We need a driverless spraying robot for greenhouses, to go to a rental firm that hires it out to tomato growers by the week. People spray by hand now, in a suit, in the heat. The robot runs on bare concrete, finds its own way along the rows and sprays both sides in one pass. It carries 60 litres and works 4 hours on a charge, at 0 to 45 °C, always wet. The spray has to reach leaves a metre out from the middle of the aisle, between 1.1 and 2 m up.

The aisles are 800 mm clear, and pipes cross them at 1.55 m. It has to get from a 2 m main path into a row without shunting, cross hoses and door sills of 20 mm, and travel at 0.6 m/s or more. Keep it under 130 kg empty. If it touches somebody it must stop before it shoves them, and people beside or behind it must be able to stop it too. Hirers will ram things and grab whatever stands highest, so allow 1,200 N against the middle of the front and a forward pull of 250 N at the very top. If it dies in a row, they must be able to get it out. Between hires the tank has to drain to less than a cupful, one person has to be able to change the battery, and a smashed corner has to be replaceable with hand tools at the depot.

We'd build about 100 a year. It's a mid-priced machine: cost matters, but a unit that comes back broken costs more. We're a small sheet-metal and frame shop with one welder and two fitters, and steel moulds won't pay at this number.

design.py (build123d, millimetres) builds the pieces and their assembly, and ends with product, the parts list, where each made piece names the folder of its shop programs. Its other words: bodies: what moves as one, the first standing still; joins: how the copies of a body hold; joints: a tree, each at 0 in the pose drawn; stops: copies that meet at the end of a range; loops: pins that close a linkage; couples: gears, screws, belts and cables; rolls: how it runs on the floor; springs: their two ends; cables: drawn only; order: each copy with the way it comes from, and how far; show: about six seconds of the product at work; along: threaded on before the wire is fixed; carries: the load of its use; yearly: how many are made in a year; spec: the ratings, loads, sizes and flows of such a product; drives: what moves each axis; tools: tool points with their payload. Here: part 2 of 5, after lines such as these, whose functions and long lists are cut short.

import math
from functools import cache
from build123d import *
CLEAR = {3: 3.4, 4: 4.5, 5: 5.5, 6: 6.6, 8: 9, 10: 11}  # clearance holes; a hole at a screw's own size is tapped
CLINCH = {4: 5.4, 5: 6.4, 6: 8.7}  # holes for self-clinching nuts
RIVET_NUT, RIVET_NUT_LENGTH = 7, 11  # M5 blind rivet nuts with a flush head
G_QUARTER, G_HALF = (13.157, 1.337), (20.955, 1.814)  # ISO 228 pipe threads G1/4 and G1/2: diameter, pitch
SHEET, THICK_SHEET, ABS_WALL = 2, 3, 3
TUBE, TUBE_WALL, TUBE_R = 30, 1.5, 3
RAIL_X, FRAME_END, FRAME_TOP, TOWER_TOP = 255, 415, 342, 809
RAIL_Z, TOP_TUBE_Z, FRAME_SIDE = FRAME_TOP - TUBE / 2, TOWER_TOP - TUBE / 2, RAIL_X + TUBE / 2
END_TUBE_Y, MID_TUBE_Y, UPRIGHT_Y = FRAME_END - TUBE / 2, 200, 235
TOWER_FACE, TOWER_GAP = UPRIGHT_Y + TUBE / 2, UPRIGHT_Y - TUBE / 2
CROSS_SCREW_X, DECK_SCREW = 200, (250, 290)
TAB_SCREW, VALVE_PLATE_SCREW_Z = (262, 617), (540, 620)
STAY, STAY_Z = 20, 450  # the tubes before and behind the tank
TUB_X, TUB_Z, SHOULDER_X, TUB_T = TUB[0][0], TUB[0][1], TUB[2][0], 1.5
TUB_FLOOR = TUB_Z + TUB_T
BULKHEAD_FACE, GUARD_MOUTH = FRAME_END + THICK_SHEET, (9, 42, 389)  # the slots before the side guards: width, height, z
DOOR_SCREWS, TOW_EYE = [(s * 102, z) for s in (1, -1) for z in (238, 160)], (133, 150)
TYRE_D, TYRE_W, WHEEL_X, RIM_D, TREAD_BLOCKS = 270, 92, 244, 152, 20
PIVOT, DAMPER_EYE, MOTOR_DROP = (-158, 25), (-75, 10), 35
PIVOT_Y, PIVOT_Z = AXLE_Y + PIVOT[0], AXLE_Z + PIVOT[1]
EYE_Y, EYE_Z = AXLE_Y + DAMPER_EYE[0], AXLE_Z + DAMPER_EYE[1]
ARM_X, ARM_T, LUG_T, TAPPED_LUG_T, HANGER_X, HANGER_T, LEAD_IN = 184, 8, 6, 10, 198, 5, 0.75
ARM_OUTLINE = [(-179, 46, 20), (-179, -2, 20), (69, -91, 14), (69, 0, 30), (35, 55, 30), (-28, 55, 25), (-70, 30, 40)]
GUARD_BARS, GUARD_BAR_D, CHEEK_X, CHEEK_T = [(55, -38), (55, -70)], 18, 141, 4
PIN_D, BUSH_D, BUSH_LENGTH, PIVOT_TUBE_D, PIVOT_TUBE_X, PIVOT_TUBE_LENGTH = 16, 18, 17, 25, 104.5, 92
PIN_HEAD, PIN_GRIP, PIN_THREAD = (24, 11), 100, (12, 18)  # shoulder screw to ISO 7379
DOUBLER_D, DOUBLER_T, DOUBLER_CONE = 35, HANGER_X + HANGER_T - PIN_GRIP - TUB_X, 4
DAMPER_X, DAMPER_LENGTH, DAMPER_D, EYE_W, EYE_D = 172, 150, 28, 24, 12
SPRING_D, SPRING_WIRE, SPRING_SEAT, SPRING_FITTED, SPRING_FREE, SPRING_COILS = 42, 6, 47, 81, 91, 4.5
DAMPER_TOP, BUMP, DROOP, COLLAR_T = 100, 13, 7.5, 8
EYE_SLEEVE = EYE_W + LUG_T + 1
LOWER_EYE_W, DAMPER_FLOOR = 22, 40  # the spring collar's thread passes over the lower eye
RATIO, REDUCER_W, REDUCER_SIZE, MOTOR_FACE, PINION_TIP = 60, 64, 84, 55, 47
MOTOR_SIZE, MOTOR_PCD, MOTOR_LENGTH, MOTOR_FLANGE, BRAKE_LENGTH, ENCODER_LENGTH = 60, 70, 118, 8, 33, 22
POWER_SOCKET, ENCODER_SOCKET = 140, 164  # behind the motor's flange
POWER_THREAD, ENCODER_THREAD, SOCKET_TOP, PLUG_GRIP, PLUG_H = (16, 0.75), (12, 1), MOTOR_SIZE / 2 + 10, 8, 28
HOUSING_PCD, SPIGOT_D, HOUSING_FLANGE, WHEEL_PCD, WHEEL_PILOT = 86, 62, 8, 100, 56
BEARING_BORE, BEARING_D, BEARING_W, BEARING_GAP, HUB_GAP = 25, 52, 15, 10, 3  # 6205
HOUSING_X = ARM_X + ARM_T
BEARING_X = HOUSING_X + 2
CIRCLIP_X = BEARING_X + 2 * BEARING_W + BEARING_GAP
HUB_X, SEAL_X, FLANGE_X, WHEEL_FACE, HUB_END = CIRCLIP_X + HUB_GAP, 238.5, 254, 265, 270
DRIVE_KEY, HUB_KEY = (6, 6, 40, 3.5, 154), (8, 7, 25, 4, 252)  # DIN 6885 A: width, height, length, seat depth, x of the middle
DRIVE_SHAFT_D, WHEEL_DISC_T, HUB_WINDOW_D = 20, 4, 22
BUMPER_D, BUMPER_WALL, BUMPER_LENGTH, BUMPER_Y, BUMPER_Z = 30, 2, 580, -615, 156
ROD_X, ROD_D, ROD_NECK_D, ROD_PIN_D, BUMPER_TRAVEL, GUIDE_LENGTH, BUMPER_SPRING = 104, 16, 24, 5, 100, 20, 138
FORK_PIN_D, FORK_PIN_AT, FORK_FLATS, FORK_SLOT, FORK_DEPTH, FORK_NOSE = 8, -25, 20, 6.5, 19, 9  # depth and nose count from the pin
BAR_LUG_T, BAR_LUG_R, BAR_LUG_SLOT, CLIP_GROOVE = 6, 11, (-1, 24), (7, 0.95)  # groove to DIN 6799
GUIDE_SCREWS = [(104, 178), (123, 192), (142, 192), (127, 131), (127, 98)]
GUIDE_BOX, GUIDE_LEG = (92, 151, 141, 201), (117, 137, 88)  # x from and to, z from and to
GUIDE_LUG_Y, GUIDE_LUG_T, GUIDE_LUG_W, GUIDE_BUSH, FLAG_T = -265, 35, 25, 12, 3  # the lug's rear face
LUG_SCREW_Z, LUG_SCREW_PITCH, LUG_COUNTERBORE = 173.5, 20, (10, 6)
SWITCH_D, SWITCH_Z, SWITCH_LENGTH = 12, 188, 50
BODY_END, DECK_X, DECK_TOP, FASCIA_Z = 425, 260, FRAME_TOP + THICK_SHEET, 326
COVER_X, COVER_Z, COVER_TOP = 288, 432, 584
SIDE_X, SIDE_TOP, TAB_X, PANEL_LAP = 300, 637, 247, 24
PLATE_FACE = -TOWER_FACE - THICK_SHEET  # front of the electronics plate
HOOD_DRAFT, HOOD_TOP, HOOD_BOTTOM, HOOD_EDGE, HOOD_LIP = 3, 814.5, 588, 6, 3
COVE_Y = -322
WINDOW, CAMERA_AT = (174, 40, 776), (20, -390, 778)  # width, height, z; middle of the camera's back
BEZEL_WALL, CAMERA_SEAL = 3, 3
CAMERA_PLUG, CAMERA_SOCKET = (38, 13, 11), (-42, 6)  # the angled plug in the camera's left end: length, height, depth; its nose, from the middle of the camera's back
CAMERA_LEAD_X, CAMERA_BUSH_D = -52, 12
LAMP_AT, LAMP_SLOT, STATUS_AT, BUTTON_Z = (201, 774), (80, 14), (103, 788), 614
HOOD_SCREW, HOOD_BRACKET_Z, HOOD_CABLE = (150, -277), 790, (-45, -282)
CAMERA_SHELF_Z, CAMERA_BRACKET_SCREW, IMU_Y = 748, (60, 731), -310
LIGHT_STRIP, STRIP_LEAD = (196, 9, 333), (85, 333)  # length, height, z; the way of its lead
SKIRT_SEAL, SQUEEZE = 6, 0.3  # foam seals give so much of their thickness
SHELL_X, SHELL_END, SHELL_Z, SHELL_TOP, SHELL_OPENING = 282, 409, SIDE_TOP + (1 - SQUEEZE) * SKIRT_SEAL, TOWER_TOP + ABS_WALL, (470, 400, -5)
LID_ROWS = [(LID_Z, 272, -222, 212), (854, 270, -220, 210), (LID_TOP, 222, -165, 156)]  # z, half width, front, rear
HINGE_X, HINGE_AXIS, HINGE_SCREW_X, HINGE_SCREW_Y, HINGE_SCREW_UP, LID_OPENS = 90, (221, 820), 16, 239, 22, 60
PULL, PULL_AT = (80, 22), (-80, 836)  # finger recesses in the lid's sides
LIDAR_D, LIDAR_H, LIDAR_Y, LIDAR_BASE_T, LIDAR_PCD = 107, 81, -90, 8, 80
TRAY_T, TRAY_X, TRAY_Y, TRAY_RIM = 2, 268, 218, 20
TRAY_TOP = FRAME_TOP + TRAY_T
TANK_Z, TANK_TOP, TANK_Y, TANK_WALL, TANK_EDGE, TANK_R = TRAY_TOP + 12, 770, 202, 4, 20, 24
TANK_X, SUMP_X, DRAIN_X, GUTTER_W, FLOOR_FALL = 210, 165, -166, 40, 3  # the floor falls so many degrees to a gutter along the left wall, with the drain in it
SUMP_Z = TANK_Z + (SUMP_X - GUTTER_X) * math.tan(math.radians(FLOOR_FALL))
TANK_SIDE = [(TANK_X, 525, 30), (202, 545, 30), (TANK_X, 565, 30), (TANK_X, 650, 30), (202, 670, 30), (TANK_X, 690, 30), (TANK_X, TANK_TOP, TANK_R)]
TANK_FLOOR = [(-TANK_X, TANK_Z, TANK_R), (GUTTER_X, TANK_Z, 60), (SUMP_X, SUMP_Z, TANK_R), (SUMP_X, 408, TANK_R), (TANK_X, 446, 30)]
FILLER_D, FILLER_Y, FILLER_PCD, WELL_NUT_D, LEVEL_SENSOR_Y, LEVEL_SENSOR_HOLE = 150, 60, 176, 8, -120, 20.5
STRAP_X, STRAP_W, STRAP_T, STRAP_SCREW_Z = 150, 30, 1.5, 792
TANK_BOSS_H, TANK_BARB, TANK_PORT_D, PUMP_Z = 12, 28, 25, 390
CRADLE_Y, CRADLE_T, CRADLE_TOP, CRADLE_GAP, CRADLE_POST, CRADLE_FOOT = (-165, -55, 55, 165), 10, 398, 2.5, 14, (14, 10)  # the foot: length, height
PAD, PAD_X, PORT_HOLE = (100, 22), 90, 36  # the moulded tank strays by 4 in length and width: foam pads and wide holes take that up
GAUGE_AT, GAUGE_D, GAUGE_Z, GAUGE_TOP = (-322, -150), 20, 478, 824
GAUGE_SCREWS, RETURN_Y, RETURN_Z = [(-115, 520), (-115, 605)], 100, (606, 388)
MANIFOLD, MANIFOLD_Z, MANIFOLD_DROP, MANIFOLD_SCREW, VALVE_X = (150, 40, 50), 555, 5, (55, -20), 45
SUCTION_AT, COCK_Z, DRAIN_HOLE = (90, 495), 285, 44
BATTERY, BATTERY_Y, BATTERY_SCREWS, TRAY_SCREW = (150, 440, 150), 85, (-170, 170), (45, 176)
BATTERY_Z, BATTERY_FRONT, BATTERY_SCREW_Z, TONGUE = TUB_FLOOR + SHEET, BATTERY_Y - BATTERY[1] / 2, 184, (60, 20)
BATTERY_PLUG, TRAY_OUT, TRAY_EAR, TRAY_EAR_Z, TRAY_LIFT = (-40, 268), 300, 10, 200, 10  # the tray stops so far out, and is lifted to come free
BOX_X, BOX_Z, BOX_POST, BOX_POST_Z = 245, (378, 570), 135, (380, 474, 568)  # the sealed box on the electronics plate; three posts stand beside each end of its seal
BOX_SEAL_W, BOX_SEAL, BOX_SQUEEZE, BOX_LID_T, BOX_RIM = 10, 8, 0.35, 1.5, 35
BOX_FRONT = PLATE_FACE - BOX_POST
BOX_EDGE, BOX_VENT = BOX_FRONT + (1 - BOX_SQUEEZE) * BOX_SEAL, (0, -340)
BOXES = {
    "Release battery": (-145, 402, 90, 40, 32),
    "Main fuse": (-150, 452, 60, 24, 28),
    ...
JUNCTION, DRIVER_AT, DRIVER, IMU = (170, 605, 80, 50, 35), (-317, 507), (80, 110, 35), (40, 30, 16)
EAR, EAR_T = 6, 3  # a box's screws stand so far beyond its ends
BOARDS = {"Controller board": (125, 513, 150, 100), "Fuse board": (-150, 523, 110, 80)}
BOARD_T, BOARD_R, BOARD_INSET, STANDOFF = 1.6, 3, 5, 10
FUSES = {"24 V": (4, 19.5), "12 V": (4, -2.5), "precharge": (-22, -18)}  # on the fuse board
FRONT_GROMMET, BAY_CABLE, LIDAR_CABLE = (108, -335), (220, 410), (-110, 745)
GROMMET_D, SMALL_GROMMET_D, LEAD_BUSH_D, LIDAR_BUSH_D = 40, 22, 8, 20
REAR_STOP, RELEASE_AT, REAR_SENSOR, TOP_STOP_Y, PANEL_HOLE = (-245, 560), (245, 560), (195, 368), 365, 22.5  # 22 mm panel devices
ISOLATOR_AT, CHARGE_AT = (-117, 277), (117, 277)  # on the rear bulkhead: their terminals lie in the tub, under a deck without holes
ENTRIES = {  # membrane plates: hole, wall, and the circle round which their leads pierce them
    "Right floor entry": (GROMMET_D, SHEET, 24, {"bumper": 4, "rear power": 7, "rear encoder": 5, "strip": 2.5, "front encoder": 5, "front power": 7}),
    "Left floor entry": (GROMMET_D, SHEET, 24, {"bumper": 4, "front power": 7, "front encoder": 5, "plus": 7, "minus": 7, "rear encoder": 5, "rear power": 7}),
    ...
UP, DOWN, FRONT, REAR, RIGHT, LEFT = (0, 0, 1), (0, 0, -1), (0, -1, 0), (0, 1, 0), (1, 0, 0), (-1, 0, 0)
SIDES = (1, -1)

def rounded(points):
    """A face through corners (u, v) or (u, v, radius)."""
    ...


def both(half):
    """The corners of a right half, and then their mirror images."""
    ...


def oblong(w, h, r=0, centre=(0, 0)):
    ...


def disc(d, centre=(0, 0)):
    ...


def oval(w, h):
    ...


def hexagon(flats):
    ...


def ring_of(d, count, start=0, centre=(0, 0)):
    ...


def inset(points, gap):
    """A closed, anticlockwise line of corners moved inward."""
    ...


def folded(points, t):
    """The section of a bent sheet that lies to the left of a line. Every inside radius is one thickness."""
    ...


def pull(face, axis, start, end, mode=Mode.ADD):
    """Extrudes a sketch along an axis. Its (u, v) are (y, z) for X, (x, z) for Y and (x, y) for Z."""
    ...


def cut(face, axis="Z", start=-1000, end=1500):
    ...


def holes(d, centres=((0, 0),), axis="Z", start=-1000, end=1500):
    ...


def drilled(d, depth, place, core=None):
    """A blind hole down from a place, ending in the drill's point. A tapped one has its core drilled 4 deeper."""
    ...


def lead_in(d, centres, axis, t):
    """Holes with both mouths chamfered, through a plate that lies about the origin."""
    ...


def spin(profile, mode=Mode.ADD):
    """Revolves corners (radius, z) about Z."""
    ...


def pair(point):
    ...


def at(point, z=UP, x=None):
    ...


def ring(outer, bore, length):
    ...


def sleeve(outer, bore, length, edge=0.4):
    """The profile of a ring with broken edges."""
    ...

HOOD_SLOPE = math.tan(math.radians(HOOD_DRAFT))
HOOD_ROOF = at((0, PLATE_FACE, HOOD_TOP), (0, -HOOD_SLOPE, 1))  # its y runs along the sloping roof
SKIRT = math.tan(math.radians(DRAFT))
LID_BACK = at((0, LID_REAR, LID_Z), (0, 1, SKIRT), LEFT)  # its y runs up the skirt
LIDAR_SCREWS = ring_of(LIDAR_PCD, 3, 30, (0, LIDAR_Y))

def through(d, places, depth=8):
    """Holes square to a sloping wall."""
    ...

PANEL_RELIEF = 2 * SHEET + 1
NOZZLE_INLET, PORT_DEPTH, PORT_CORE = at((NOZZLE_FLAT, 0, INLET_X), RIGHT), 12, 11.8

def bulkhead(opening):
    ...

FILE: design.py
def make_rear_bulkhead():
    with BuildPart() as p:
        bulkhead(oblong(BATTERY[0] + 16, 168, 2, (0, TUB_FLOOR + 83.5)))
        cut(oblong(BATTERY[0] + 2 * (SHEET + TRAY_EAR + 2), 8, 2, (0, TRAY_EAR_Z + TRAY_LIFT + 1)), "Y")  # the lifted tray's ears pass here
        holes(RIVET_NUT, DOOR_SCREWS, "Y")
        holes(PANEL_HOLE, [ISOLATOR_AT, CHARGE_AT], "Y")
        holes(18, pair(TOW_EYE), "Y")
    return p.part


def make_hanger():
    """Carries the outer ends of both pivot screws of one side. Its bridge takes the legs' moments from braking and kerbs"""
    top = MID_TUBE_Y - TUBE / 2
    with BuildPart() as p:
        leg = [(PIVOT_Y - 17, FRAME_TOP - 40, 20), (PIVOT_Y - 17, PIVOT_Z - 17, 16), (PIVOT_Y + 17, PIVOT_Z - 17, 16), (PIVOT_Y + 17, PIVOT_Z + 40, 40), (top, FRAME_TOP - 37, 10), (top, FRAME_TOP)]
        pull(rounded(both(leg)), "X", -HANGER_T / 2, HANGER_T / 2)
        lead_in(PIN_D, pair((PIVOT_Y, PIVOT_Z)), "X", HANGER_T)
    return p.part


DOUBLER_PROFILE = [(0, 0), (DOUBLER_D / 2, 0), (DOUBLER_D / 2, DOUBLER_T - DOUBLER_CONE), (DOUBLER_D / 2 - DOUBLER_CONE, DOUBLER_T), (0, DOUBLER_T)]


def make_pivot_doubler():
    """Takes the pivot screw's thread; its cone leads the arm into the fork."""
    with BuildPart() as p:
        spin(DOUBLER_PROFILE)
        holes(PIN_THREAD[0])
    return p.part


def make_tray_catch():
    """Holds the battery tray's tongue down."""
    with BuildPart() as p:
        pull(oblong(TONGUE[0] + 50, 20, 2, (0, 10)), "Z", -THICK_SHEET / 2, THICK_SHEET / 2)
        cut(oblong(TONGUE[0] + 2, 2 * SHEET + 1.6))
    return p.part


def damper_lug(d, t):
    top = FRAME_TOP - TUBE - EYE_Z - DAMPER_LENGTH
    with BuildPart() as p:
        pull(rounded(both([(12, -12, 11), (12, top)])), "Z", -t / 2, t / 2)
        holes(d)
        if d == EYE_D:
            lead_in(d, [(0, 0)], "Z", t)
    return p.part


def make_plain_lug():
    return damper_lug(EYE_D, LUG_T)


def make_tapped_lug():
    return damper_lug(8, TAPPED_LUG_T)


# ---------------------------------------------------------------- Swing arm and hub; turned pieces count z outward

HOUSING_HOLES, WHEEL_HOLES, MOTOR_HOLES = ring_of(HOUSING_PCD, 4, 45), ring_of(WHEEL_PCD, 4, 45), ring_of(MOTOR_PCD, 4, 45)
PIVOT_TUBE_PROFILE = sleeve(PIVOT_TUBE_D, BUSH_D, PIVOT_TUBE_LENGTH, 0.5)
COLLAR_PROFILE = sleeve(SPRING_D + 2, DAMPER_D, COLLAR_T, 0.5)
INNER_SPACER_PROFILE = sleeve(32, BEARING_BORE + 0.2, BEARING_GAP)
OUTER_SPACER_PROFILE = sleeve(BEARING_D - 0.2, 46, BEARING_GAP)
EYE_SLEEVE_PROFILE = sleeve(EYE_D - 0.06, 8.2, EYE_SLEEVE, 0.3)
HUB_SPACER_PROFILE = sleeve(32, BEARING_BORE + 0.2, HUB_GAP, 0.3)


def threaded_end(d, core, shoulder, relief, tip):
    """Profile corners from a shoulder, over a thread's relief, to the axis at its tip."""
    return [(core / 2, shoulder), (core / 2, shoulder + relief), (d / 2, shoulder + relief), (d / 2, tip - 1.5), (d / 2 - 1.5, tip), (0, tip)]


HUB_SEAT_R, DRIVE_R = BEARING_BORE / 2 - 0.02, DRIVE_SHAFT_D / 2 - 0.02
SEAT_R, SEAT_BORE_R, HUB_BORE_R = BEARING_BORE / 2 + 0.005, BEARING_D / 2 + 0.008, BEARING_BORE / 2  # bearing seats k6 and H7
# The axle's z = 0 is the shoulder behind the inner bearing
AXLE_FOOT, AXLE_COLLAR, AXLE_SEATS, AXLE_SHOULDER, AXLE_TIP, AXLE_RELIEF = -70, -9, CIRCLIP_X - BEARING_X, HUB_END - 4 - BEARING_X, 104, 4
AXLE_PROFILE = [(0, AXLE_FOOT), (DRIVE_R - 1, AXLE_FOOT), (DRIVE_R, AXLE_FOOT + 1), (DRIVE_R, AXLE_COLLAR, 0.8), (15.5, AXLE_COLLAR), (16, AXLE_COLLAR + 0.5), (16, 0), (SEAT_R, 0), (SEAT_R, AXLE_SEATS),
                (HUB_SEAT_R, AXLE_SEATS + 1), (HUB_SEAT_R, AXLE_SHOULDER - 0.5), (HUB_SEAT_R - 0.5, AXLE_SHOULDER), *threaded_end(16, 13, AXLE_SHOULDER, AXLE_RELIEF, AXLE_TIP)]
# The housing's z = 0 is its flange's face on the arm
HOUSING_FOOT, HOUSING_END, HOUSING_SEAT, GROOVE_Z, GROOVE = -ARM_T - 3.5, 54, BEARING_X - HOUSING_X, CIRCLIP_X - HOUSING_X, (55, 2.15)  # groove to DIN 472
SPIGOT_R = SPIGOT_D / 2 - 0.025
HOUSING_PROFILE = [(23, HOUSING_FOOT), (SPIGOT_R - 0.7, HOUSING_FOOT), (SPIGOT_R, HOUSING_FOOT + 0.7), (SPIGOT_R, 0), (52, 0), (52, HOUSING_FLANGE - 0.5), (51.5, HOUSING_FLANGE), (32, HOUSING_FLANGE, 2),
                   (32, HOUSING_END - 0.5), (31.5, HOUSING_END), (SEAT_BORE_R + 0.5, HOUSING_END), (SEAT_BORE_R, HOUSING_END - 1), (SEAT_BORE_R, GROOVE_Z + GROOVE[1]), (GROOVE[0] / 2, GROOVE_Z + GROOVE[1]),
                   (GROOVE[0] / 2, GROOVE_Z), (SEAT_BORE_R, GROOVE_Z), (SEAT_BORE_R, HOUSING_SEAT), (23, HOUSING_SEAT)]
HUB_BACK, HUB_FACE, HUB_LENGTH, HUB_KEYWAY = FLANGE_X - HUB_X, WHEEL_FACE - HUB_X, HUB_END - HUB_X, 15.8
HUB_PROFILE = [(HUB_BORE_R + 0.5, 0), (19.3, 0), (20, 1.2), (20, HUB_BACK, 4), (59.5, HUB_BACK), (60, HUB_BACK + 0.5), (60, HUB_FACE - 0.5), (59.5, HUB_FACE), (WHEEL_PILOT / 2 - 0.1, HUB_FACE),
               (WHEEL_PILOT / 2 - 0.1, HUB_LENGTH - 1), (WHEEL_PILOT / 2 - 1.1, HUB_LENGTH), (HUB_BORE_R, HUB_LENGTH), (HUB_BORE_R, 0.5)]


def turned(profile):
    with BuildPart() as p:
        spin(profile)
    return p.part


def make_arm_plate():
    with BuildPart() as p:
        pull(rounded(ARM_OUTLINE), "Z", -ARM_T / 2, ARM_T / 2)
        holes(SPIGOT_D + 0.4)
        holes(CLEAR[6], HOUSING_HOLES)
        holes(PIVOT_TUBE_D + 0.3, [PIVOT])
        holes(8, [DAMPER_EYE])
    return p.part


def make_arm_lug():
    (u, v), (eye_u, eye_v) = PIVOT, DAMPER_EYE
    with BuildPart() as p:
        pull(rounded([(u - 19, v + 23, 18), (u - 19, v - 19, 18), (eye_u + 12, eye_v - 12, 11), (eye_u + 12, eye_v + 11, 10)]), "Z", -LUG_T / 2, LUG_T / 2)
        holes(PIVOT_TUBE_D + 0.3, [PIVOT])
        lead_in(EYE_D, [DAMPER_EYE], "Z", LUG_T)
    return p.part


def make_pivot_tube():
    return turned(PIVOT_TUBE_PROFILE)


def make_guard_cheek():
    along, low = GUARD_BARS[1]
    with BuildPart() as p:
        pull(oblong(23, 90, 11, (along + 1, low + 33)), "Z", -CHEEK_T / 2, CHEEK_T / 2)
        holes(6, GUARD_BARS)  # vents
    return p.part


GUARD_BAR_LENGTH = ARM_X - CHEEK_X - CHEEK_T


def make_guard_bar():
    return ring(GUARD_BAR_D, GUARD_BAR_D - 4, GUARD_BAR_LENGTH)


def key_outline(key, middle=0):
    return oblong(key[0], key[2], key[0] / 2, (0, middle))


def make_axle():
    with BuildPart() as p:
        spin(AXLE_PROFILE)
        for key, d in ((DRIVE_KEY, DRIVE_SHAFT_D), (HUB_KEY, BEARING_BORE)):
            cut(key_outline(key, key[4] - BEARING_X), "X", start=d / 2 - key[3])
    return p.part


def make_bearing_housing():
    with BuildPart() as p:
        spin(HOUSING_PROFILE)
        holes(CLEAR[6], HOUSING_HOLES)
    return p.part


def make_hub():
    with BuildPart() as p:
        spin(HUB_PROFILE)
        cut(oblong(HUB_KEYWAY, HUB_KEY[0], 0, (HUB_KEYWAY / 2, 0)))
        holes(10, WHEEL_HOLES)
        holes(HUB_WINDOW_D, ring_of(WHEEL_PCD - 16, 4))
    return p.part


def make_inner_spacer():
    return turned(INNER_SPACER_PROFILE)


def make_outer_spacer():
    return turned(OUTER_SPACER_PROFILE)


def make_hub_spacer():
    return turned(HUB_SPACER_PROFILE)


def make_eye_sleeve():
    """It passes through the plain lug, the eye bolt clamps it onto the tapped one, and the damper turns on it"""
    return turned(EYE_SLEEVE_PROFILE)


def make_spring_collar():
    """Screws up the damper's body, M28 x 1.5, and sets the ride height."""
    with BuildPart() as p:
        spin(COLLAR_PROFILE)
        holes(3, ring_of(DAMPER_D + 9, 2))  # for a pin spanner
    return p.part


def make_coil_spring():
    return ring(SPRING_D, SPRING_D - 2 * SPRING_WIRE, SPRING_FITTED)


# ---------------------------------------------------------------- Bumper

# The bar floats on two rods that slide each by itself: it is pinned to the left one, and the right one's pin runs in a slot.
# A blow anywhere pushes the nearer rod straight in and opens its switch, and puts no couple on the guides. Rod and socket count z rearward from the spring's seat
ROD_SEAT_Y, FLAG_Y = -BULKHEAD_FACE - BUMPER_SPRING, GUIDE_LUG_Y + 1
FORK_Y, SOCKET_END, ROD_PIN_AT = ROD_SEAT_Y + FORK_PIN_AT, BUMPER_SPRING - BUMPER_TRAVEL, 22
ROD_FOOT, ROD_SHOULDER, ROD_R, ROD_RELIEF = 6, FLAG_Y - ROD_SEAT_Y, ROD_D / 2 - 0.05, 2
ROD_TIP = ROD_SHOULDER + 17
ROD_PROFILE = [(0, ROD_FOOT), (ROD_R - 1, ROD_FOOT), (ROD_R, ROD_FOOT + 1), (ROD_R, ROD_SHOULDER - 0.5), (ROD_R - 0.5, ROD_SHOULDER), *threaded_end(10, 7.8, ROD_SHOULDER, ROD_RELIEF, ROD_TIP)]
BUMPER_SPRING_D, BUMPER_SPRING_WIRE = 30, 1.8
FORK_TIP, SOCKET_DRILL, SOCKET_FLOOR = FORK_PIN_AT - FORK_NOSE, 15, ROD_FOOT - 2
SOCKET_PROFILE = [(0, FORK_TIP), (ROD_NECK_D / 2 - 2, FORK_TIP), (ROD_NECK_D / 2, FORK_TIP + 2), (ROD_NECK_D / 2, -4), (BUMPER_SPRING_D / 2, -4), (BUMPER_SPRING_D / 2, 0), (ROD_NECK_D / 2, 0),
                  (ROD_NECK_D / 2, SOCKET_END - 0.5), (ROD_NECK_D / 2 - 0.5, SOCKET_END), (ROD_D / 2 + 0.5, SOCKET_END), (ROD_D / 2, SOCKET_END - 0.5), (ROD_D / 2, SOCKET_FLOOR),
                  (SOCKET_DRILL / 2, SOCKET_FLOOR), (0, SOCKET_FLOOR - 0.3 * SOCKET_DRILL)]
FLATS_END, FORK_GRIP = FORK_PIN_AT + 12, FORK_FLATS + 0.3
GUIDE_OUTLINE = [(GUIDE_BOX[0], GUIDE_BOX[2]), (GUIDE_LEG[0], GUIDE_BOX[2], 6), (GUIDE_LEG[0], GUIDE_LEG[2], 6), (GUIDE_LEG[1], GUIDE_LEG[2], 6), (GUIDE_LEG[1], GUIDE_BOX[2], 6),
                 (GUIDE_BOX[1], GUIDE_BOX[2]), (GUIDE_BOX[1], GUIDE_BOX[3]), (GUIDE_BOX[0], GUIDE_BOX[3])]
GUIDE_LUG_Z = (BUMPER_Z - 15, SWITCH_Z + 14)
LUG_SCREWS = [(GUIDE_LUG_Y - GUIDE_LUG_T / 2 + s * LUG_SCREW_PITCH / 2, LUG_SCREW_Z) for s in SIDES]
LUG_GRIP = GUIDE_LUG_W - LUG_COUNTERBORE[1]


def make_bumper():
    with BuildPart() as p:
        pull(disc(BUMPER_D), "X", -BUMPER_LENGTH / 2, BUMPER_LENGTH / 2)
        holes(BUMPER_D - 2 * BUMPER_WALL, axis="X")
    return p.part


def bar_lug(start, end):
    """About the fork's pin, which has its way from start to end along the bar."""
    root, d = BUMPER_Y + BUMPER_D / 2 - FORK_Y, FORK_PIN_D + 0.3
    with BuildPart() as p:
        pull(rounded([(start - BAR_LUG_R - 6, root), (end + BAR_LUG_R + 6, root), (end + BAR_LUG_R - 1, BAR_LUG_R, BAR_LUG_R - 1), (start - BAR_LUG_R + 1, BAR_LUG_R, BAR_LUG_R - 1)]), "Z", -BAR_LUG_T / 2, BAR_LUG_T / 2)
        cut(oblong(end - start + d, d, d / 2, ((start + end) / 2, 0)) if end > start else disc(d))
    return p.part


def make_bumper_eye():
    """Welded behind the bar, which swivels about its pin"""
    return bar_lug(0, 0)


def make_bumper_slot():
    """Welded behind the bar. Its pin moves 23 outward when one rod is right in and the other out"""
    return bar_lug(*BAR_LUG_SLOT)


def make_bumper_socket():
    """A fork for the bar's lug. It seats the spring, and its end lands on the bulkhead"""
    with BuildPart() as p:
        spin(SOCKET_PROFILE)
        cut(oblong(BUMPER_SPRING_D, FORK_SLOT), end=FORK_PIN_AT + FORK_DEPTH)
        cut([oblong(BUMPER_SPRING_D, FORK_SLOT, 0, (0, s * (FORK_FLATS + FORK_SLOT) / 2)) for s in SIDES], end=FLATS_END)
        holes(FORK_PIN_D, [(0, FORK_PIN_AT)], "Y")
        holes(ROD_PIN_D, [(0, ROD_PIN_AT)], "Y")
    return p.part


def make_fork_pin():
    """Its head lies on the fork's upper flat, and its clip under the lower one"""
    d, (core, width) = FORK_PIN_D - 0.06, CLIP_GROOVE
    return rounds((d, -FORK_GRIP - width - 3, -FORK_GRIP - width), (core, -FORK_GRIP - width, -FORK_GRIP), (d, -FORK_GRIP, 0), (FORK_PIN_D + 4, 0, 2))


def make_fork_clip():
    with BuildPart() as p:
        stack((2 * CLIP_GROOVE[0], 0, 0.9), bore=CLIP_GROOVE[0])
        cut(oblong(10, 5.8, 0, (5, 0)))
    return p.part


def make_bumper_rod():
    with BuildPart() as p:
        spin(ROD_PROFILE)
        holes(ROD_PIN_D, [(0, ROD_PIN_AT)], "Y")
    return p.part


def make_bumper_flag():
    """Rests 1 mm from the switch and leaves it with the bar's first 3 mm; a lost flag or a cut lead stops the robot too"""
    reach = SWITCH_Z - BUMPER_Z
    with BuildPart() as p:
        pull(oblong(reach + 22, 22, 5, (reach / 2, 0)), "Z", 0, FLAG_T)
        holes(10.5)
    return p.part


def make_bumper_spring():
    return ring(BUMPER_SPRING_D, BUMPER_SPRING_D - 2 * BUMPER_SPRING_WIRE, BUMPER_SPRING)


def make_bumper_guide():
    """The rod's front bearing. Tapped through, so that one piece serves left and right"""
    with BuildPart() as p:
        pull(rounded(GUIDE_OUTLINE), "Z", -GUIDE_LENGTH / 2, GUIDE_LENGTH / 2)
        lead_in(ROD_D, [(ROD_X, BUMPER_Z)], "Z", GUIDE_LENGTH)
        holes(6, GUIDE_SCREWS)
    return p.part


def make_guide_lug():
    """Holds the rod's rear bush and the switch. It is finished on the mill, and screwed to the tub after welding and coating"""
    low, high = GUIDE_LUG_Z
    screws = [(LUG_SCREW_Z, s * LUG_SCREW_PITCH / 2) for s in SIDES]
    with BuildPart() as p:
        pull(oblong(GUIDE_LUG_W, high - low, 0, (TUB_X + GUIDE_LUG_W / 2, (low + high) / 2)), "Z", -GUIDE_LUG_T / 2, GUIDE_LUG_T / 2)
        lead_in(BUSH_D, [(ROD_X, BUMPER_Z)], "Z", GUIDE_LUG_T)
        holes(SWITCH_D, [(ROD_X, SWITCH_Z)])
        holes(CLEAR[5], screws, "X")
        holes(LUG_COUNTERBORE[0], screws, "X", start=TUB_X + LUG_GRIP)
    return p.part


# ---------------------------------------------------------------- Tank and plumbing

DRAIN_PORT = at((DRAIN_X, 0, TANK_Z), DOWN, LEFT)
TANK_PORTS = [at((-TANK_X, GAUGE_AT[1], GAUGE_Z), LEFT), at((TANK_X, RETURN_Y, RETURN_Z[0]), RIGHT), at((SUCTION_AT[0], TANK_Y, SUCTION_AT[1]), REAR)]
FILLER_SCREWS = ring_of(FILLER_PCD, 8, 0, (0, FILLER_Y))
TANK_BOSS_CORE, TANK_BOSS_BORE, TANK_SPIGOT, GALLERY_D = 19.25, 10, 9, 10
TANK_BOSS_PROFILE = [(TANK_BOSS_BORE / 2, -TANK_BARB), (6, -TANK_BARB), (7.5, 7 - TANK_BARB), (7.5, 8 - TANK_BARB), (6.75, 8 - TANK_BARB), (6.75, -TANK_SPIGOT), (TANK_PORT_D / 2 - 0.1, -TANK_SPIGOT), (TANK_PORT_D / 2 - 0.1, 0),
                     (20, 0), (20, 3), (16, 3), (16, TANK_BOSS_H), (G_HALF[0] / 2, TANK_BOSS_H), (G_HALF[0] / 2, 0), (TANK_BOSS_CORE / 2, 0), (TANK_BOSS_CORE / 2, -4), (TANK_BOSS_BORE / 2, -4)]
DRAIN_BOSS_PROFILE = [(TANK_BOSS_CORE / 2, -TANK_WALL), (TANK_PORT_D / 2 - 0.1, -TANK_WALL), *TANK_BOSS_PROFILE[7:15]]
CRADLE_ENDS = (-TANK_X - CRADLE_GAP, SUMP_X + CRADLE_GAP)
CRADLE_SCREW_X = [x + math.copysign(CRADLE_POST + CRADLE_FOOT[0] / 2, x) for x in CRADLE_ENDS]
CRADLE_SCREWS = [(x, y) for y in CRADLE_Y for x in CRADLE_SCREW_X]


@cache
def tank_body(wall):
    """A body with two stiffening beads a side. Its sump is stepped in on the right, where cables and the return pass."""
    with BuildPart() as p:
        pull(rounded(inset([*TANK_FLOOR, *both(TANK_SIDE)], wall)), "Y", wall - TANK_Y, TANK_Y - wall)
        fillet([e for e in p.edges() if e.bounding_box().size.Y < 0.01], TANK_EDGE - wall)
    return p.part

def make_tank():
    with BuildPart() as p:
        add(tank_body(0))
        add(tank_body(TANK_WALL), mode=Mode.SUBTRACT)
        through(TANK_PORT_D, [*TANK_PORTS, DRAIN_PORT])
        holes(FILLER_D, [(0, FILLER_Y)], start=TANK_TOP - 10)
        holes(WELL_NUT_D, FILLER_SCREWS, start=TANK_TOP - 10)
        holes(LEVEL_SENSOR_HOLE, [(0, LEVEL_SENSOR_Y)], start=TANK_TOP - 10)
    return p.part


def make_tank_boss():
    """Spin-welded to the tank: G1/2 to the outside, and a barb for a dip hose to the inside."""
    return turned(TANK_BOSS_PROFILE)


def make_drain_boss():
    """Spin-welded under the gutter, G1/2. Its spigot ends flush with the floor, so that the tank runs dry."""
    return turned(DRAIN_BOSS_PROFILE)


def make_tank_strap():
    top = STRAP_SCREW_Z + 11
    with BuildPart() as p:
        pull(folded([(-TOWER_GAP, top), (-TOWER_GAP, TANK_TOP), (TOWER_GAP, TANK_TOP), (TOWER_GAP, top)], STRAP_T), "X", -STRAP_W / 2, STRAP_W / 2)
        cut(oblong(CLEAR[5], 10, CLEAR[5] / 2, (0, STRAP_SCREW_Z)), "Y")
    return p.part


def make_tank_cradle():
    """A saddle that follows the tank's floor, with a post beside each wall."""
    foot = TRAY_TOP + CRADLE_FOOT[1]
    left, right = ([(x + s * (CRADLE_POST + CRADLE_FOOT[0]), TRAY_TOP), (x + s * (CRADLE_POST + CRADLE_FOOT[0]), foot), (x + s * CRADLE_POST, foot, 1.5), (x + s * CRADLE_POST, CRADLE_TOP, 3), (x, CRADLE_TOP, 5)]
                   for x, s in zip(CRADLE_ENDS, (-1, 1)))
    rise = CRADLE_GAP * math.tan(math.radians(FLOOR_FALL))
    bed = [(CRADLE_ENDS[1], SUMP_Z + rise, TANK_R - 4), TANK_FLOOR[1], (CRADLE_ENDS[0], TANK_Z, TANK_R - 4)]
    with BuildPart() as p:
        pull(rounded([*right, *bed, *left[::-1]]), "Y", -CRADLE_T / 2, CRADLE_T / 2)
        holes(CLEAR[4], [(x, 0) for x in CRADLE_SCREW_X])
    return p.part


def make_drip_tray():
    top, gap = FRAME_TOP + TRAY_RIM, 2 * TRAY_T + 1
    with BuildPart() as p:
        for half, other, axis in ((TRAY_X, TRAY_Y, "Y"), (TRAY_Y, TRAY_X, "X")):
            pull(folded([(-half, top), (-half, FRAME_TOP), (half, FRAME_TOP), (half, top)], TRAY_T), axis, gap - other, other - gap)
        holes(CLEAR[6], [c for s in SIDES for c in pair((CROSS_SCREW_X, s * MID_TUBE_Y))])
        holes(CLINCH[4], CRADLE_SCREWS)
        holes(DRAIN_HOLE, [(DRAIN_X, 0)])
        holes(12, pair((RAIL_X - TUBE, 0)))  # drains outside the tub
    return p.part


def ears(box):
    return [(box[0] + s * (box[2] / 2 + EAR), box[1]) for s in SIDES]


MANIFOLD_SCREWS = pair((MANIFOLD_SCREW[0], MANIFOLD_Z + MANIFOLD_SCREW[1]))
JUNCTION_SCREWS = [c for box in pair(JUNCTION) for c in ears(box)]


def make_valve_plate():
    low, high = VALVE_PLATE_SCREW_Z
    with BuildPart() as p:
        pull(oblong(2 * FRAME_SIDE + 4, high - low + 34, 4, (0, (low + high) / 2)), "Y", TOWER_FACE, TOWER_FACE + THICK_SHEET)
        holes(CLEAR[6], [c for z in VALVE_PLATE_SCREW_Z for c in pair((TAB_SCREW[0], z))], "Y")
        holes(CLINCH[5], MANIFOLD_SCREWS, "Y")
        holes(CLINCH[4], JUNCTION_SCREWS, "Y")
    return p.part


MANIFOLD_TOP = MANIFOLD[2] / 2 - MANIFOLD_DROP
MANIFOLD_PORTS = [at((s * MANIFOLD[0] / 2, 0, 0), (s, 0, 0)) for s in SIDES] + [Pos(s * VALVE_X, 0, MANIFOLD_TOP) for s in SIDES]


def make_manifold():
    """A gallery from the flow meter to the pressure sensor, with G1/4 ports up to the two valves. Top and ends are faced for their seals."""
    with BuildPart() as p:
        with Locations((0, 0, -MANIFOLD_DROP)):
            Box(*MANIFOLD)
        holes(GALLERY_D, axis="X")
        for port in MANIFOLD_PORTS:
            drilled(G_QUARTER[0], PORT_DEPTH, port, PORT_CORE)
        holes(CLEAR[5], pair(MANIFOLD_SCREW), "Y")
    return p.part


# ---------------------------------------------------------------- Carriers of battery and electronics


def board_holes(board):
    x, z, w, h = board
    return [(x + i * (w / 2 - BOARD_INSET), z + j * (h / 2 - BOARD_INSET)) for i in ((1, 0, -1) if w > 120 else SIDES) for j in SIDES]


BOX_SCREWS = [c for box in BOXES.values() for c in ears(box)]
STANDOFFS = [c for board in BOARDS.values() for c in board_holes(board)]
BOX_POSTS = [c for z in BOX_POST_Z for c in pair((RAIL_X, z))]
DRIVER_SCREWS = ears((*DRIVER_AT, *DRIVER))


def make_battery_tray():
    half, floor, top, front = BATTERY[0] / 2 + SHEET, TUB_FLOOR, BATTERY_SCREW_Z + 12, BATTERY_FRONT
    with BuildPart() as p:
        pull(folded([(-half, top), (-half, floor), (half, floor), (half, top)], SHEET), "Y", front, BULKHEAD_FACE - 2 * SHEET - 1)
        pull(folded([(front, floor), (BULKHEAD_FACE, floor), (BULKHEAD_FACE, top)], SHEET), "X", 2 * SHEET + 1 - half, half - 2 * SHEET - 1)
        eared = both([(half, floor), (half, TRAY_EAR_Z), (half + TRAY_EAR, TRAY_EAR_Z)])
        pull(folded(eared[3:] + eared[:3], SHEET), "Y", FRAME_END - TRAY_OUT - 30, FRAME_END - TRAY_OUT)  # ears, which meet the bulkhead before the pack overbalances
        pull(rounded(both([(TONGUE[0] / 2, front), (TONGUE[0] / 2, front - 9), (TONGUE[0] / 2 - 8, front - TONGUE[1], 4)])), "Z", floor, floor + SHEET)
        holes(CLEAR[5], [(BATTERY_Y + y, BATTERY_SCREW_Z) for y in BATTERY_SCREWS], "X")
        holes(CLINCH[5], pair(TRAY_SCREW), "Y")
    return p.part


def make_electronics_plate():
    """Parts the front bay from the tank. It is the back of the sealed box, and the converters' heat sink."""
    with BuildPart() as p:
        pull(oblong(2 * FRAME_SIDE - 1, TOWER_TOP - DECK_TOP - 2, 6, (0, (TOWER_TOP + DECK_TOP) / 2)), "Y", PLATE_FACE, -TOWER_FACE)
        holes(CLEAR[6], pair(TAB_SCREW) + pair((HOOD_SCREW[0], HOOD_BRACKET_Z)), "Y")
        holes(CLEAR[5], BOX_POSTS, "Y")
        holes(CLINCH[4], BOX_SCREWS + pair(CAMERA_BRACKET_SCREW), "Y")
        holes(4.2, STANDOFFS, "Y")
        holes(ENTRIES["Back entry"][0], [BAY_CABLE], "Y")
        holes(ENTRIES["Lidar entry"][0], [LIDAR_CABLE], "Y")
    return p.part


def make_box_wall():
    """Roof and sides of the sealed box, welded tight to plate and floor. The sides cool the drivers."""
    low, high = BOX_Z
    with BuildPart() as p:
        pull(folded(both([(BOX_X, low + SHEET), (BOX_X, high)]), SHEET), "Y", BOX_EDGE, PLATE_FACE)
        holes(GROMMET_D, [HOOD_CABLE])
        holes(CLINCH[4], DRIVER_SCREWS, "X")
    return p.part


def make_box_floor():
    with BuildPart() as p:
        pull(oblong(2 * BOX_X, PLATE_FACE - BOX_EDGE, 0, (0, (PLATE_FACE + BOX_EDGE) / 2)), "Z", BOX_Z[0], BOX_Z[0] + SHEET)
        holes(GROMMET_D, pair(FRONT_GROMMET))
        holes(12.2, [BOX_VENT])
    return p.part


def make_box_lid():
    """A channel on six posts, which set the seal's squeeze of 2.8 mm. Its deep rims carry the seal's long runs from corner to corner, and bow by 0.2 to 0.6."""
    face, low, high, half = BOX_FRONT - BOX_LID_T, BOX_Z[0] - 9, BOX_Z[1] + 9, RAIL_X + 5.5
    with BuildPart() as p:
        pull(folded([(face + BOX_RIM, high), (face, high), (face, low), (face + BOX_RIM, low)], BOX_LID_T), "X", -half, half)
        holes(CLEAR[5], BOX_POSTS, "Y")
    return p.part


def make_hood_bracket():
    top = HOOD_TOP - ABS_WALL
    with BuildPart() as p:
        pull(folded([(PLATE_FACE, HOOD_BRACKET_Z - 10), (PLATE_FACE, top), (PLATE_FACE - 36, top - 36 * HOOD_SLOPE)], SHEET), "X", -20, 20)
        holes(CLEAR[5], [(0, HOOD_BRACKET_Z)], "Y")
        through(CLINCH[5], [HOOD_ROOF * Pos(0, HOOD_SCREW[1] - PLATE_FACE)])
    return p.part


CAMERA_SCREWS = [(CAMERA_AT[0] + s * 22.5, CAMERA_AT[2]) for s in SIDES]
IMU_SCREWS = ears((0, IMU_Y, *IMU))


def make_camera_bracket():
    back = CAMERA_AT[1] + SHEET
    with BuildPart() as p:
        line = [(PLATE_FACE, CAMERA_BRACKET_SCREW[1] - 9), (PLATE_FACE, CAMERA_SHELF_Z + SHEET), (back, CAMERA_SHELF_Z + SHEET), (back, WINDOW[2] + WINDOW[1] / 2 + BEZEL_WALL)]
        pull(folded(line, SHEET), "X", -WINDOW[0] / 2 - BEZEL_WALL - 2, WINDOW[0] / 2 + BEZEL_WALL + 2)
        holes(CLEAR[4], pair(CAMERA_BRACKET_SCREW), "Y")
        holes(CLEAR[3], CAMERA_SCREWS, "Y")
        holes(CAMERA_BUSH_D, [(CAMERA_LEAD_X, CAMERA_AT[2])], "Y")
        holes(CLINCH[4], IMU_SCREWS)
    return p.part


def bare_board(name):
    w, h = BOARDS[name][2:]
    with BuildPart() as p:
        pull(oblong(w, h, BOARD_R), "Z", 0, BOARD_T)
        holes(3.2, board_holes((0, 0, w, h)))
    return p.part


def make_controller_board():
    return bare_board("Controller board")


def make_fuse_board():
    with BuildPart() as p:
        add(bare_board("Fuse board"))
        holes(2.4, FUSES.values())  # for the holders' pegs
    return p.part


# ---------------------------------------------------------------- Standard parts

BUTTON_HEAD, CAP_HEAD, KEY_SIZE = {3: (5.7, 1.65), 4: (7.6, 2.2), 5: (9.5, 2.75), 6: (10.5, 3.3)}, {3: 5.5, 4: 7, 5: 8.5, 6: 10, 8: 13}, {3: 2.5, 4: 3, 5: 4, 6: 5, 8: 6}
NUT = {5: (8, 4.7, 6.2), 6: (10, 3.2, 3.2), 10: (16, 8.4, 11.4), 16: (24, 14.8, 19.6)}  # flats, hexagon's height, whole height
HUB_WASHER = (40, 17, 6)  # DIN 7349 M16


def stack(*steps, bore=0):
    """Coaxial rounds (diameter, from z, to z)."""
    for d, start, end in steps:
        pull(disc(d), "Z", start, end)
    if bore:
        holes(bore)


def rounds(*steps, bore=0):
    with BuildPart() as p:
        stack(*steps, bore=bore)
    return p.part


@cache
def button_screw(d, length):
    head, high = BUTTON_HEAD[d]
    with BuildPart() as p:
        spin([(0, -length), (d / 2, -length), (d / 2, 0), (head / 2, 0), (head / 2, 0.15 * high), (0.4 * head, high, 0.35 * head), (0, high)])
        cut(hexagon(0.6 * d), start=0.3 * high)
    return p.part


@cache
def cap_screw(d, length):
    with BuildPart() as p:
        stack((d, -length, 0), (CAP_HEAD[d], 0, d))
        cut(hexagon(KEY_SIZE[d]), start=d / 2)
    return p.part


def hex_bolt(d, length):
    with BuildPart() as p:
        stack((d, -length, 0))
        pull(hexagon(NUT[d][0]), "Z", 0, {6: 4, 10: 6.4}[d])
    return p.part


def make_pivot_screw():
    """Goes in from outside; its thread finds the bores, and its shoulder seats on the doubler"""
    r, (head, high), (d, length) = PIN_D / 2 - 0.02, PIN_HEAD, PIN_THREAD
    with BuildPart() as p:
        spin([(0, -PIN_GRIP - length), (d / 2 - 1, -PIN_GRIP - length), (d / 2, 1 - PIN_GRIP - length), (d / 2, -PIN_GRIP), (r - 0.5, -PIN_GRIP), (r, 0.5 - PIN_GRIP), (r, 0), (head / 2, 0), (head / 2, high), (0, high)])
        cut(hexagon(8), start=high / 2)
    return p.part


def make_box_post():
    with BuildPart() as p:
        pull(hexagon(8), "Z", 0, BOX_POST)
        stack((5, -12, 0))
        holes(5, start=BOX_POST - 14)
    return p.part


def make_well_nut():
    """As sold; its screw swells it under the tank's wall."""
    return rounds((WELL_NUT_D + 0.4, -13, 0), bore=4)


@cache
def nut(d):
    flats, high, whole = NUT[d]
    with BuildPart() as p:
        pull(hexagon(flats), "Z", 0, high)
        stack((0.88 * flats, 0, whole), bore=d)
    return p.part


def panel_nut(d, flats, high=4):
    with BuildPart() as p:
        pull(hexagon(flats), "Z", 0, high)
        holes(d)
    return p.part


@cache
def clinch_nut(d):
    body, high = {4: (7.9, 2), 5: (8.7, 2), 6: (11, 4)}[d]
    return rounds((CLINCH[d], -0.9, 0), (body, 0, high), bore=d)


def grommet(hole, wall):
    """Its groove lies on a sheet from z = -wall to 0."""
    return rounds((hole + 2.4, -wall - 3, -wall), (hole, -wall, 0), (hole + 4, 0, 3), bore=hole - 6)


def pierced(name):
    """Where each lead goes through a membrane plate."""
    hole, wall, circle, leads = ENTRIES[name]
    return dict(zip(leads, ring_of(circle, len(leads))))


def make_entry(name):
    """Sits in its hole like a grommet, and seals and grips each lead"""
    hole, wall, circle, leads = ENTRIES[name]
    with BuildPart() as p:
        stack((hole + 2.4, -wall - 3, -wall), (hole, -wall, 0), (hole + 4, 0, 3))
        cut([disc(leads[lead], spot) for lead, spot in pierced(name).items()])
    return p.part


def cable_bush(hole, length, wall=1.5):
    """Pushed into a hole along z, up to its flange."""
    return rounds((hole + 4, -2, 0), (hole, 0, length), bore=hole - 2 * wall)


def make_key(key):
    with BuildPart() as p:
        pull(key_outline(key), "X", 0, key[1])
    return p.part


def make_bush(length=BUSH_LENGTH):
    return rounds((BUSH_D + 0.04, 1 - length, 0), (24, 0, 1), bore=PIN_D)


def make_circlip():
    with BuildPart() as p:
        stack((GROOVE[0], 0, 2), bore=46)
        cut(oblong(20, 8, 0, (25, 0)))
    return p.part


def make_shaft_seal():
    return turned([(20, 0), (BEARING_D / 2 + 0.12, 0), (BEARING_D / 2 + 0.12, 7), (20, 7), (20, 6), (22, 4), (20, 1.5)])


# ---------------------------------------------------------------- Bought units of the wheel modules


def make_tyre():
    """Two rows of staggered blocks and a centre rib; its x is the way to the floor."""
    r, half, bead = TYRE_D / 2, TYRE_W / 2, RIM_D / 2
    with BuildPart() as p:
        spin([(bead, half - 8), (bead + 9, half - 8), (bead + 16, half, 10), (r, half, 7), (r, -half, 7), (bead + 16, -half, 10), (bead + 9, 8 - half), (bead, 8 - half),
              (bead, 15 - half), (r - 15, 7 - half, 12), (r - 15, half - 7, 12), (bead, half - 15)])
        for side, start in ((1, 0.25), (-1, 0.75)):
            gaps = [Rot(0, 0, (k + start) * 360 / TREAD_BLOCKS) * oblong(16, 11, 0, (r, 0)) for k in range(TREAD_BLOCKS)]
            cut(gaps, "Z", *sorted((-side * 3, side * TYRE_W)))
            spin([(r - 6, side * 13), (r + 1, side * 12), (r + 1, side * 18), (r - 6, side * 17)], Mode.SUBTRACT)
    return p.part


def make_rim():
    bead, half, face = RIM_D / 2, TYRE_W / 2 - 8, WHEEL_FACE - WHEEL_X
    with BuildPart() as p:
        spin([(bead + 8, -half - 3), (bead + 8, -half), (bead, -half), (bead, half), (bead + 8, half), (bead + 8, half + 3), (bead - 2.5, half + 3, 3), (bead - 2.5, face + WHEEL_DISC_T),
              (WHEEL_PILOT / 2, face + WHEEL_DISC_T), (WHEEL_PILOT / 2, face), (bead - 2.5, face), (bead - 2.5, -half - 3, 3)])
        holes(CLEAR[10], WHEEL_HOLES)
    return p.part


def make_reducer_case():
    half = REDUCER_W / 2
    with BuildPart() as p:
        pull(oblong(REDUCER_SIZE, REDUCER_SIZE, 8), "Z", -half, half)
        pull(oblong(MOTOR_FACE + 36, MOTOR_SIZE + 2, 0, ((36 - MOTOR_FACE) / 2, -MOTOR_DROP)), "Z", -half, half)
        holes(74, start=-16, end=16)
        holes(30.2)
        holes(22, [(-MOTOR_DROP, 0)], "X", end=PINION_TIP + 0.2 - MOTOR_FACE)
        holes(50.1, [(-MOTOR_DROP, 0)], "X", end=3 - MOTOR_FACE)
        holes(5, [(u - MOTOR_DROP, v) for u, v in MOTOR_HOLES], "X", end=14 - MOTOR_FACE)
        for s in SIDES:
            holes(SPIGOT_D, [(0, 0)], "Z", *sorted((s * (half - 4), s * half)))
            holes(6, HOUSING_HOLES, "Z", *sorted((s * (half - 16), s * half)))
    return p.part


def make_reducer_gear():
    """The hypoid ring gear on its hollow shaft. The lay shaft, with the helical wheel and the hypoid pinion, lies beside its face and isn't drawn"""
    with BuildPart() as p:
        stack((30, 4 - REDUCER_W / 2, REDUCER_W / 2 - 4), (72, 9, 15.8), bore=DRIVE_SHAFT_D)
        cut(oblong(DRIVE_KEY[0], 12.8, 0, (0, 6.4)))
    return p.part


def make_reducer_pinion():
    """The helical first stage's pinion, drawn along the motor's z like the motor's parts"""
    with BuildPart() as p:
        stack((21.8, 3.2, 33), (16, 33, PINION_TIP))
        holes(14.02, end=31)
        cut(oblong(9.3, 5.02, 0, (4.65, 0)), end=31)  # keyway
    return p.part


def make_motor_stator():
    with BuildPart() as p:
        pull(oblong(MOTOR_SIZE, MOTOR_SIZE, 4), "Z", -MOTOR_LENGTH, 0)
        cut([oblong(11, 11, 4, (1.03 * u, 1.03 * v)) for u, v in MOTOR_HOLES], end=-MOTOR_FLANGE)
        stack((50, 0, 2.5), bore=14.1)
        holes(37, start=12 - MOTOR_LENGTH, end=-16)
        holes(CLEAR[5], MOTOR_HOLES)
    return p.part


def make_motor_rotor():
    with BuildPart() as p:
        stack((14, -MOTOR_LENGTH, 30), (36, 12.2 - MOTOR_LENGTH, -16.2), (10, -ENCODER_SOCKET, -MOTOR_LENGTH))
        pull(oblong(5, 22, 2.5, (0, 17)), "X", 4, 9)  # its key, DIN 6885 A 5 x 5 x 22
    return p.part


def motor_end(d, start, length, socket, socket_d):
    with BuildPart() as p:
        stack((d, -start - length, -start))
        pull(disc(socket_d, (0, -socket)), "X", 0, SOCKET_TOP)
        holes(10.2, start=-ENCODER_SOCKET - 2)
    return p.part


def make_motor_brake():
    return motor_end(58, MOTOR_LENGTH, BRAKE_LENGTH, POWER_SOCKET, POWER_THREAD[0])


def make_motor_encoder():
    return motor_end(52, MOTOR_LENGTH + BRAKE_LENGTH, ENCODER_LENGTH, ENCODER_SOCKET, ENCODER_THREAD[0])


def make_motor_plug(d):
    """Keyed, and locked on its socket by a screwed ring"""
    with BuildPart() as p:
        stack((d + 4, -PLUG_GRIP, 8), (d + 1, 8, PLUG_H))
        holes(d, end=0)
    return p.part


def damper_eye(z, width):
    cheek = width / 2  # coned, to lead the eye into its fork
    add(Pos(0, 0, z) * Rot(0, 90, 0) * Solid.revolve(Plane.XZ * rounded([(0, -cheek), (7, -cheek), (9, 2 - cheek), (9, cheek - 2), (7, cheek), (0, cheek)]), 360, Axis.Z))
    holes(EYE_D, [(0, z)], "X")


PISTON_TOP = DAMPER_TOP - 8 - DROOP


def make_damper_body():
    with BuildPart() as p:
        stack((14, 0, 14), (LOWER_EYE_W - 0.5, 14, 37), (DAMPER_D, 37, 60), (DAMPER_D - 2, 60, DAMPER_TOP))
        damper_eye(0, LOWER_EYE_W)
        holes(20, start=DAMPER_FLOOR, end=DAMPER_TOP - 8)
        holes(10.06, start=DAMPER_FLOOR)
    return p.part


def make_damper_rod():
    seat = SPRING_SEAT + SPRING_FITTED
    with BuildPart() as p:
        stack((19.94, PISTON_TOP - 8, PISTON_TOP), (10, PISTON_TOP, seat), (SPRING_D - 2 * SPRING_WIRE - 1, seat - 3, seat), (SPRING_D + 2, seat, seat + 4), (14, seat, DAMPER_LENGTH))
        damper_eye(DAMPER_LENGTH, EYE_W - 1)
    return p.part


def make_bump_stop():
    return rounds((22, DAMPER_TOP + BUMP, SPRING_SEAT + SPRING_FITTED - 3), bore=10)


# ---------------------------------------------------------------- Bought fittings, sensors and electrics


def make_lidar_case():
    with BuildPart() as p:
        stack((LIDAR_D, 0, 20), (60, 20, 62), (LIDAR_D, 62, LIDAR_H))
        fillet(p.edges().sort_by(Axis.Z)[-1], 3)
        holes(4, [(x, y - LIDAR_Y) for x, y in LIDAR_SCREWS], end=10)
    return p.part


def make_lidar_window():
    return rounds((LIDAR_D - 1, 20, 62), bore=60)


def camera_plug(mode):
    x, z = CAMERA_SOCKET
    pull(oblong(*CAMERA_PLUG[:2], 2, (x - CAMERA_PLUG[0] / 2, 0)), "Z", z, z + CAMERA_PLUG[2], mode)


def make_camera():
    """Its back is z = 0, with two M3 holes 45 apart."""
    with BuildPart() as p:
        pull(oblong(90, 25, 12.5), "Z", 0, 25)
        cut(oblong(84, 19, 9.5), start=23)
        camera_plug(Mode.SUBTRACT)
        holes(3, pair((22.5, 0)), end=4)
    return p.part


def make_camera_plug():
    with BuildPart() as p:
        camera_plug(Mode.ADD)
    return p.part


def make_camera_glass():
    with BuildPart() as p:
        pull(oblong(84, 19, 9.5), "Z", 23, 24.6)
        holes(9, [(x, 0) for x in (-31, -16, 4, 31)], start=24)
    return p.part


def make_lamp_body():
    with BuildPart() as p:
        pull(oval(118, 26), "Z", 0, 5)
        pull(oblong(LAMP_SLOT[0] - 1, LAMP_SLOT[1] - 1, 6), "Z", -12, 0)
        cut(Pos(0, -2.5) * oval(78, 15), start=2)
    return p.part


def make_lamp_lens():
    with BuildPart() as p:
        pull(Pos(0, -2.5) * oval(78, 15), "Z", 2, 6.5)
    return p.part


def make_status_lamp():
    with BuildPart() as p:
        pull(oval(26, 11), "Z", 0, 3)
        stack((7.6, -12, 0))
    return p.part


def make_light_strip():
    with BuildPart() as p:
        pull(oblong(*LIGHT_STRIP[:2], 2), "Z", 0, 3)
    return p.part


def make_antenna():
    return turned([(0, -10), (3, -10), (3, 0), (5, 0), (5, 8), (3.5, 11), (3, 40, 2), (0, 40)])


def panel_device(*front):
    """A 22 mm panel device: its front, then its thread and contact block behind the panel."""
    return rounds(*front, (22, -14, 0), (20, -36, -14))


def make_start_button():
    with BuildPart() as p:
        add(panel_device((29, 0, 3), (17, 3, 4.5)))
    return p.part


def make_stop_button():
    with BuildPart() as p:
        add(panel_device((30, 0, 8), (18, 8, 18)))
        spin([(0, 18), (20, 18), (20, 30, 8), (0, 31)])
    return p.part


def make_isolator():
    with BuildPart() as p:
        add(panel_device((42, 0, 6)))
        pull(oblong(10, 40, 4), "Z", 6, 24)
    return p.part


def make_release_switch():
    with BuildPart() as p:
        add(panel_device((30, 0, 12)))
        pull(oblong(3, 20, 1), "Z", 12, 30)
    return p.part


def make_charge_socket():
    return panel_device((30, 0, 4), (26, 4, 14))


def make_edge_trim():
    with BuildPart() as p:
        pull(oblong(11, ABS_WALL + 2, 1.5, (-3.5, -1)), "Z", 0, 52)
        cut(oblong(20, ABS_WALL + 2, 0, (-10, 1)))
    return p.part


def make_lid_seal():
    z, x, front, rear = LID_ROWS[0]
    with BuildPart() as p:
        pull(oblong(2 * x + 4, rear - front + 4, 14, (0, (front + rear) / 2)), "Z", SHELL_TOP, z + 1.8)
        cut(oblong(2 * x - 12, rear - front - 12, 6, (0, (front + rear) / 2)))
    return p.part


def make_skirt_seal():
    """On the panels' top flanges, under the shell's edge"""
    flare = SKIRT * (SHELL_TOP - SHELL_Z) - ABS_WALL / 2
    with BuildPart() as p:
        outer, inner = (oblong(2 * (SHELL_X + f), 2 * (SHELL_END + f), 20 + f) for f in (flare + 4, flare - 4))
        pull(outer, "Z", SIDE_TOP, SIDE_TOP + SKIRT_SEAL)
        cut(inner)
        split(bisect_by=Plane.XZ.offset(-PLATE_FACE - PANEL_RELIEF), keep=Keep.BOTTOM)
    return p.part


def make_box_seal():
    """In the lid, on the edges of wall and floor"""
    low, high = BOX_Z
    outer, inner = (oblong(2 * BOX_X - SHEET + w, high - low - SHEET + w, 3, (0, (low + high) / 2)) for w in (BOX_SEAL_W, -BOX_SEAL_W))
    with BuildPart() as p:
        pull(outer, "Y", BOX_FRONT, BOX_FRONT + BOX_SEAL)
        cut(inner, "Y")
    return p.part


def make_tank_pad():
    with BuildPart() as p:
        pull(oblong(PAD[0], STAY), "Z", 0, PAD[1])
    return p.part


def make_lid_pull():
    with BuildPart() as p:
        pull(oblong(PULL[0] + 8, PULL[1] + 6, 8), "Z", 0, 1)
        pull(oblong(*PULL, 6), "Z", -22, 0)
        cut(oblong(PULL[0] - 3, PULL[1] - 3, 4.5), start=-20)
    return p.part


def make_hood_seal():
    """On the shell's front edge; the hood's lip squeezes it by 30%"""
    with BuildPart() as p:
        pull(oblong(5, 5, 0, (PLATE_FACE + 1, SHELL_TOP + 2.5)), "X", 10 - SHELL_X, SHELL_X - 10)
    return p.part


def make_ledge_seal():
    """On the front cover, ahead of its cable way; the hood's floor squeezes it by 30%"""
    with BuildPart() as p:
        pull(oblong(424, 10, 0, (0, COVE_Y + 13)), "Z", COVER_TOP, COVER_TOP + 12)
    return p.part


def make_hinge_base():
    """Half of a torque hinge, in the robot's y and z. The heel of the other half lands on its step"""
    y, z = HINGE_AXIS
    with BuildPart() as p:
        pull(oblong(50, 30, 3, (0, y + 10.5)), "Z", SHELL_TOP, SHELL_TOP + 2.5)
        for x in (-25, 13):
            pull([disc(10, HINGE_AXIS), oblong(8, 6, 0, (y, z - 4))], "X", x, x + 12)
        pull(disc(5, HINGE_AXIS), "X", -25, 25)
        pull(oblong(4, z - 1 - SHELL_TOP, 0, (y + 8, (z - 1 + SHELL_TOP) / 2)), "X", -8, 8)
        holes(CLEAR[5], pair((HINGE_SCREW_X, HINGE_SCREW_Y)))
    return p.part


def make_hinge_leaf():
    y, z = HINGE_AXIS
    with BuildPart() as p:
        add(LID_BACK * Solid.extrude(oblong(50, 24, 3, (0, HINGE_SCREW_UP - 4)), (0, 0, 2.5)))
        pull([disc(10, HINGE_AXIS), oblong(8, 4, 0, (y - 5, z + 3)), Pos(y, z) * Rot(0, 0, LID_OPENS) * oblong(9, 2, 0, (4.5, 0))], "X", -12.8, 12.8)
        holes(5, [HINGE_AXIS], "X")
        through(CLEAR[5], [LID_BACK * Pos(s * HINGE_SCREW_X, HINGE_SCREW_UP) for s in SIDES])
    return p.part


HOOK_W, HOOK_BLOCK = 10, 16
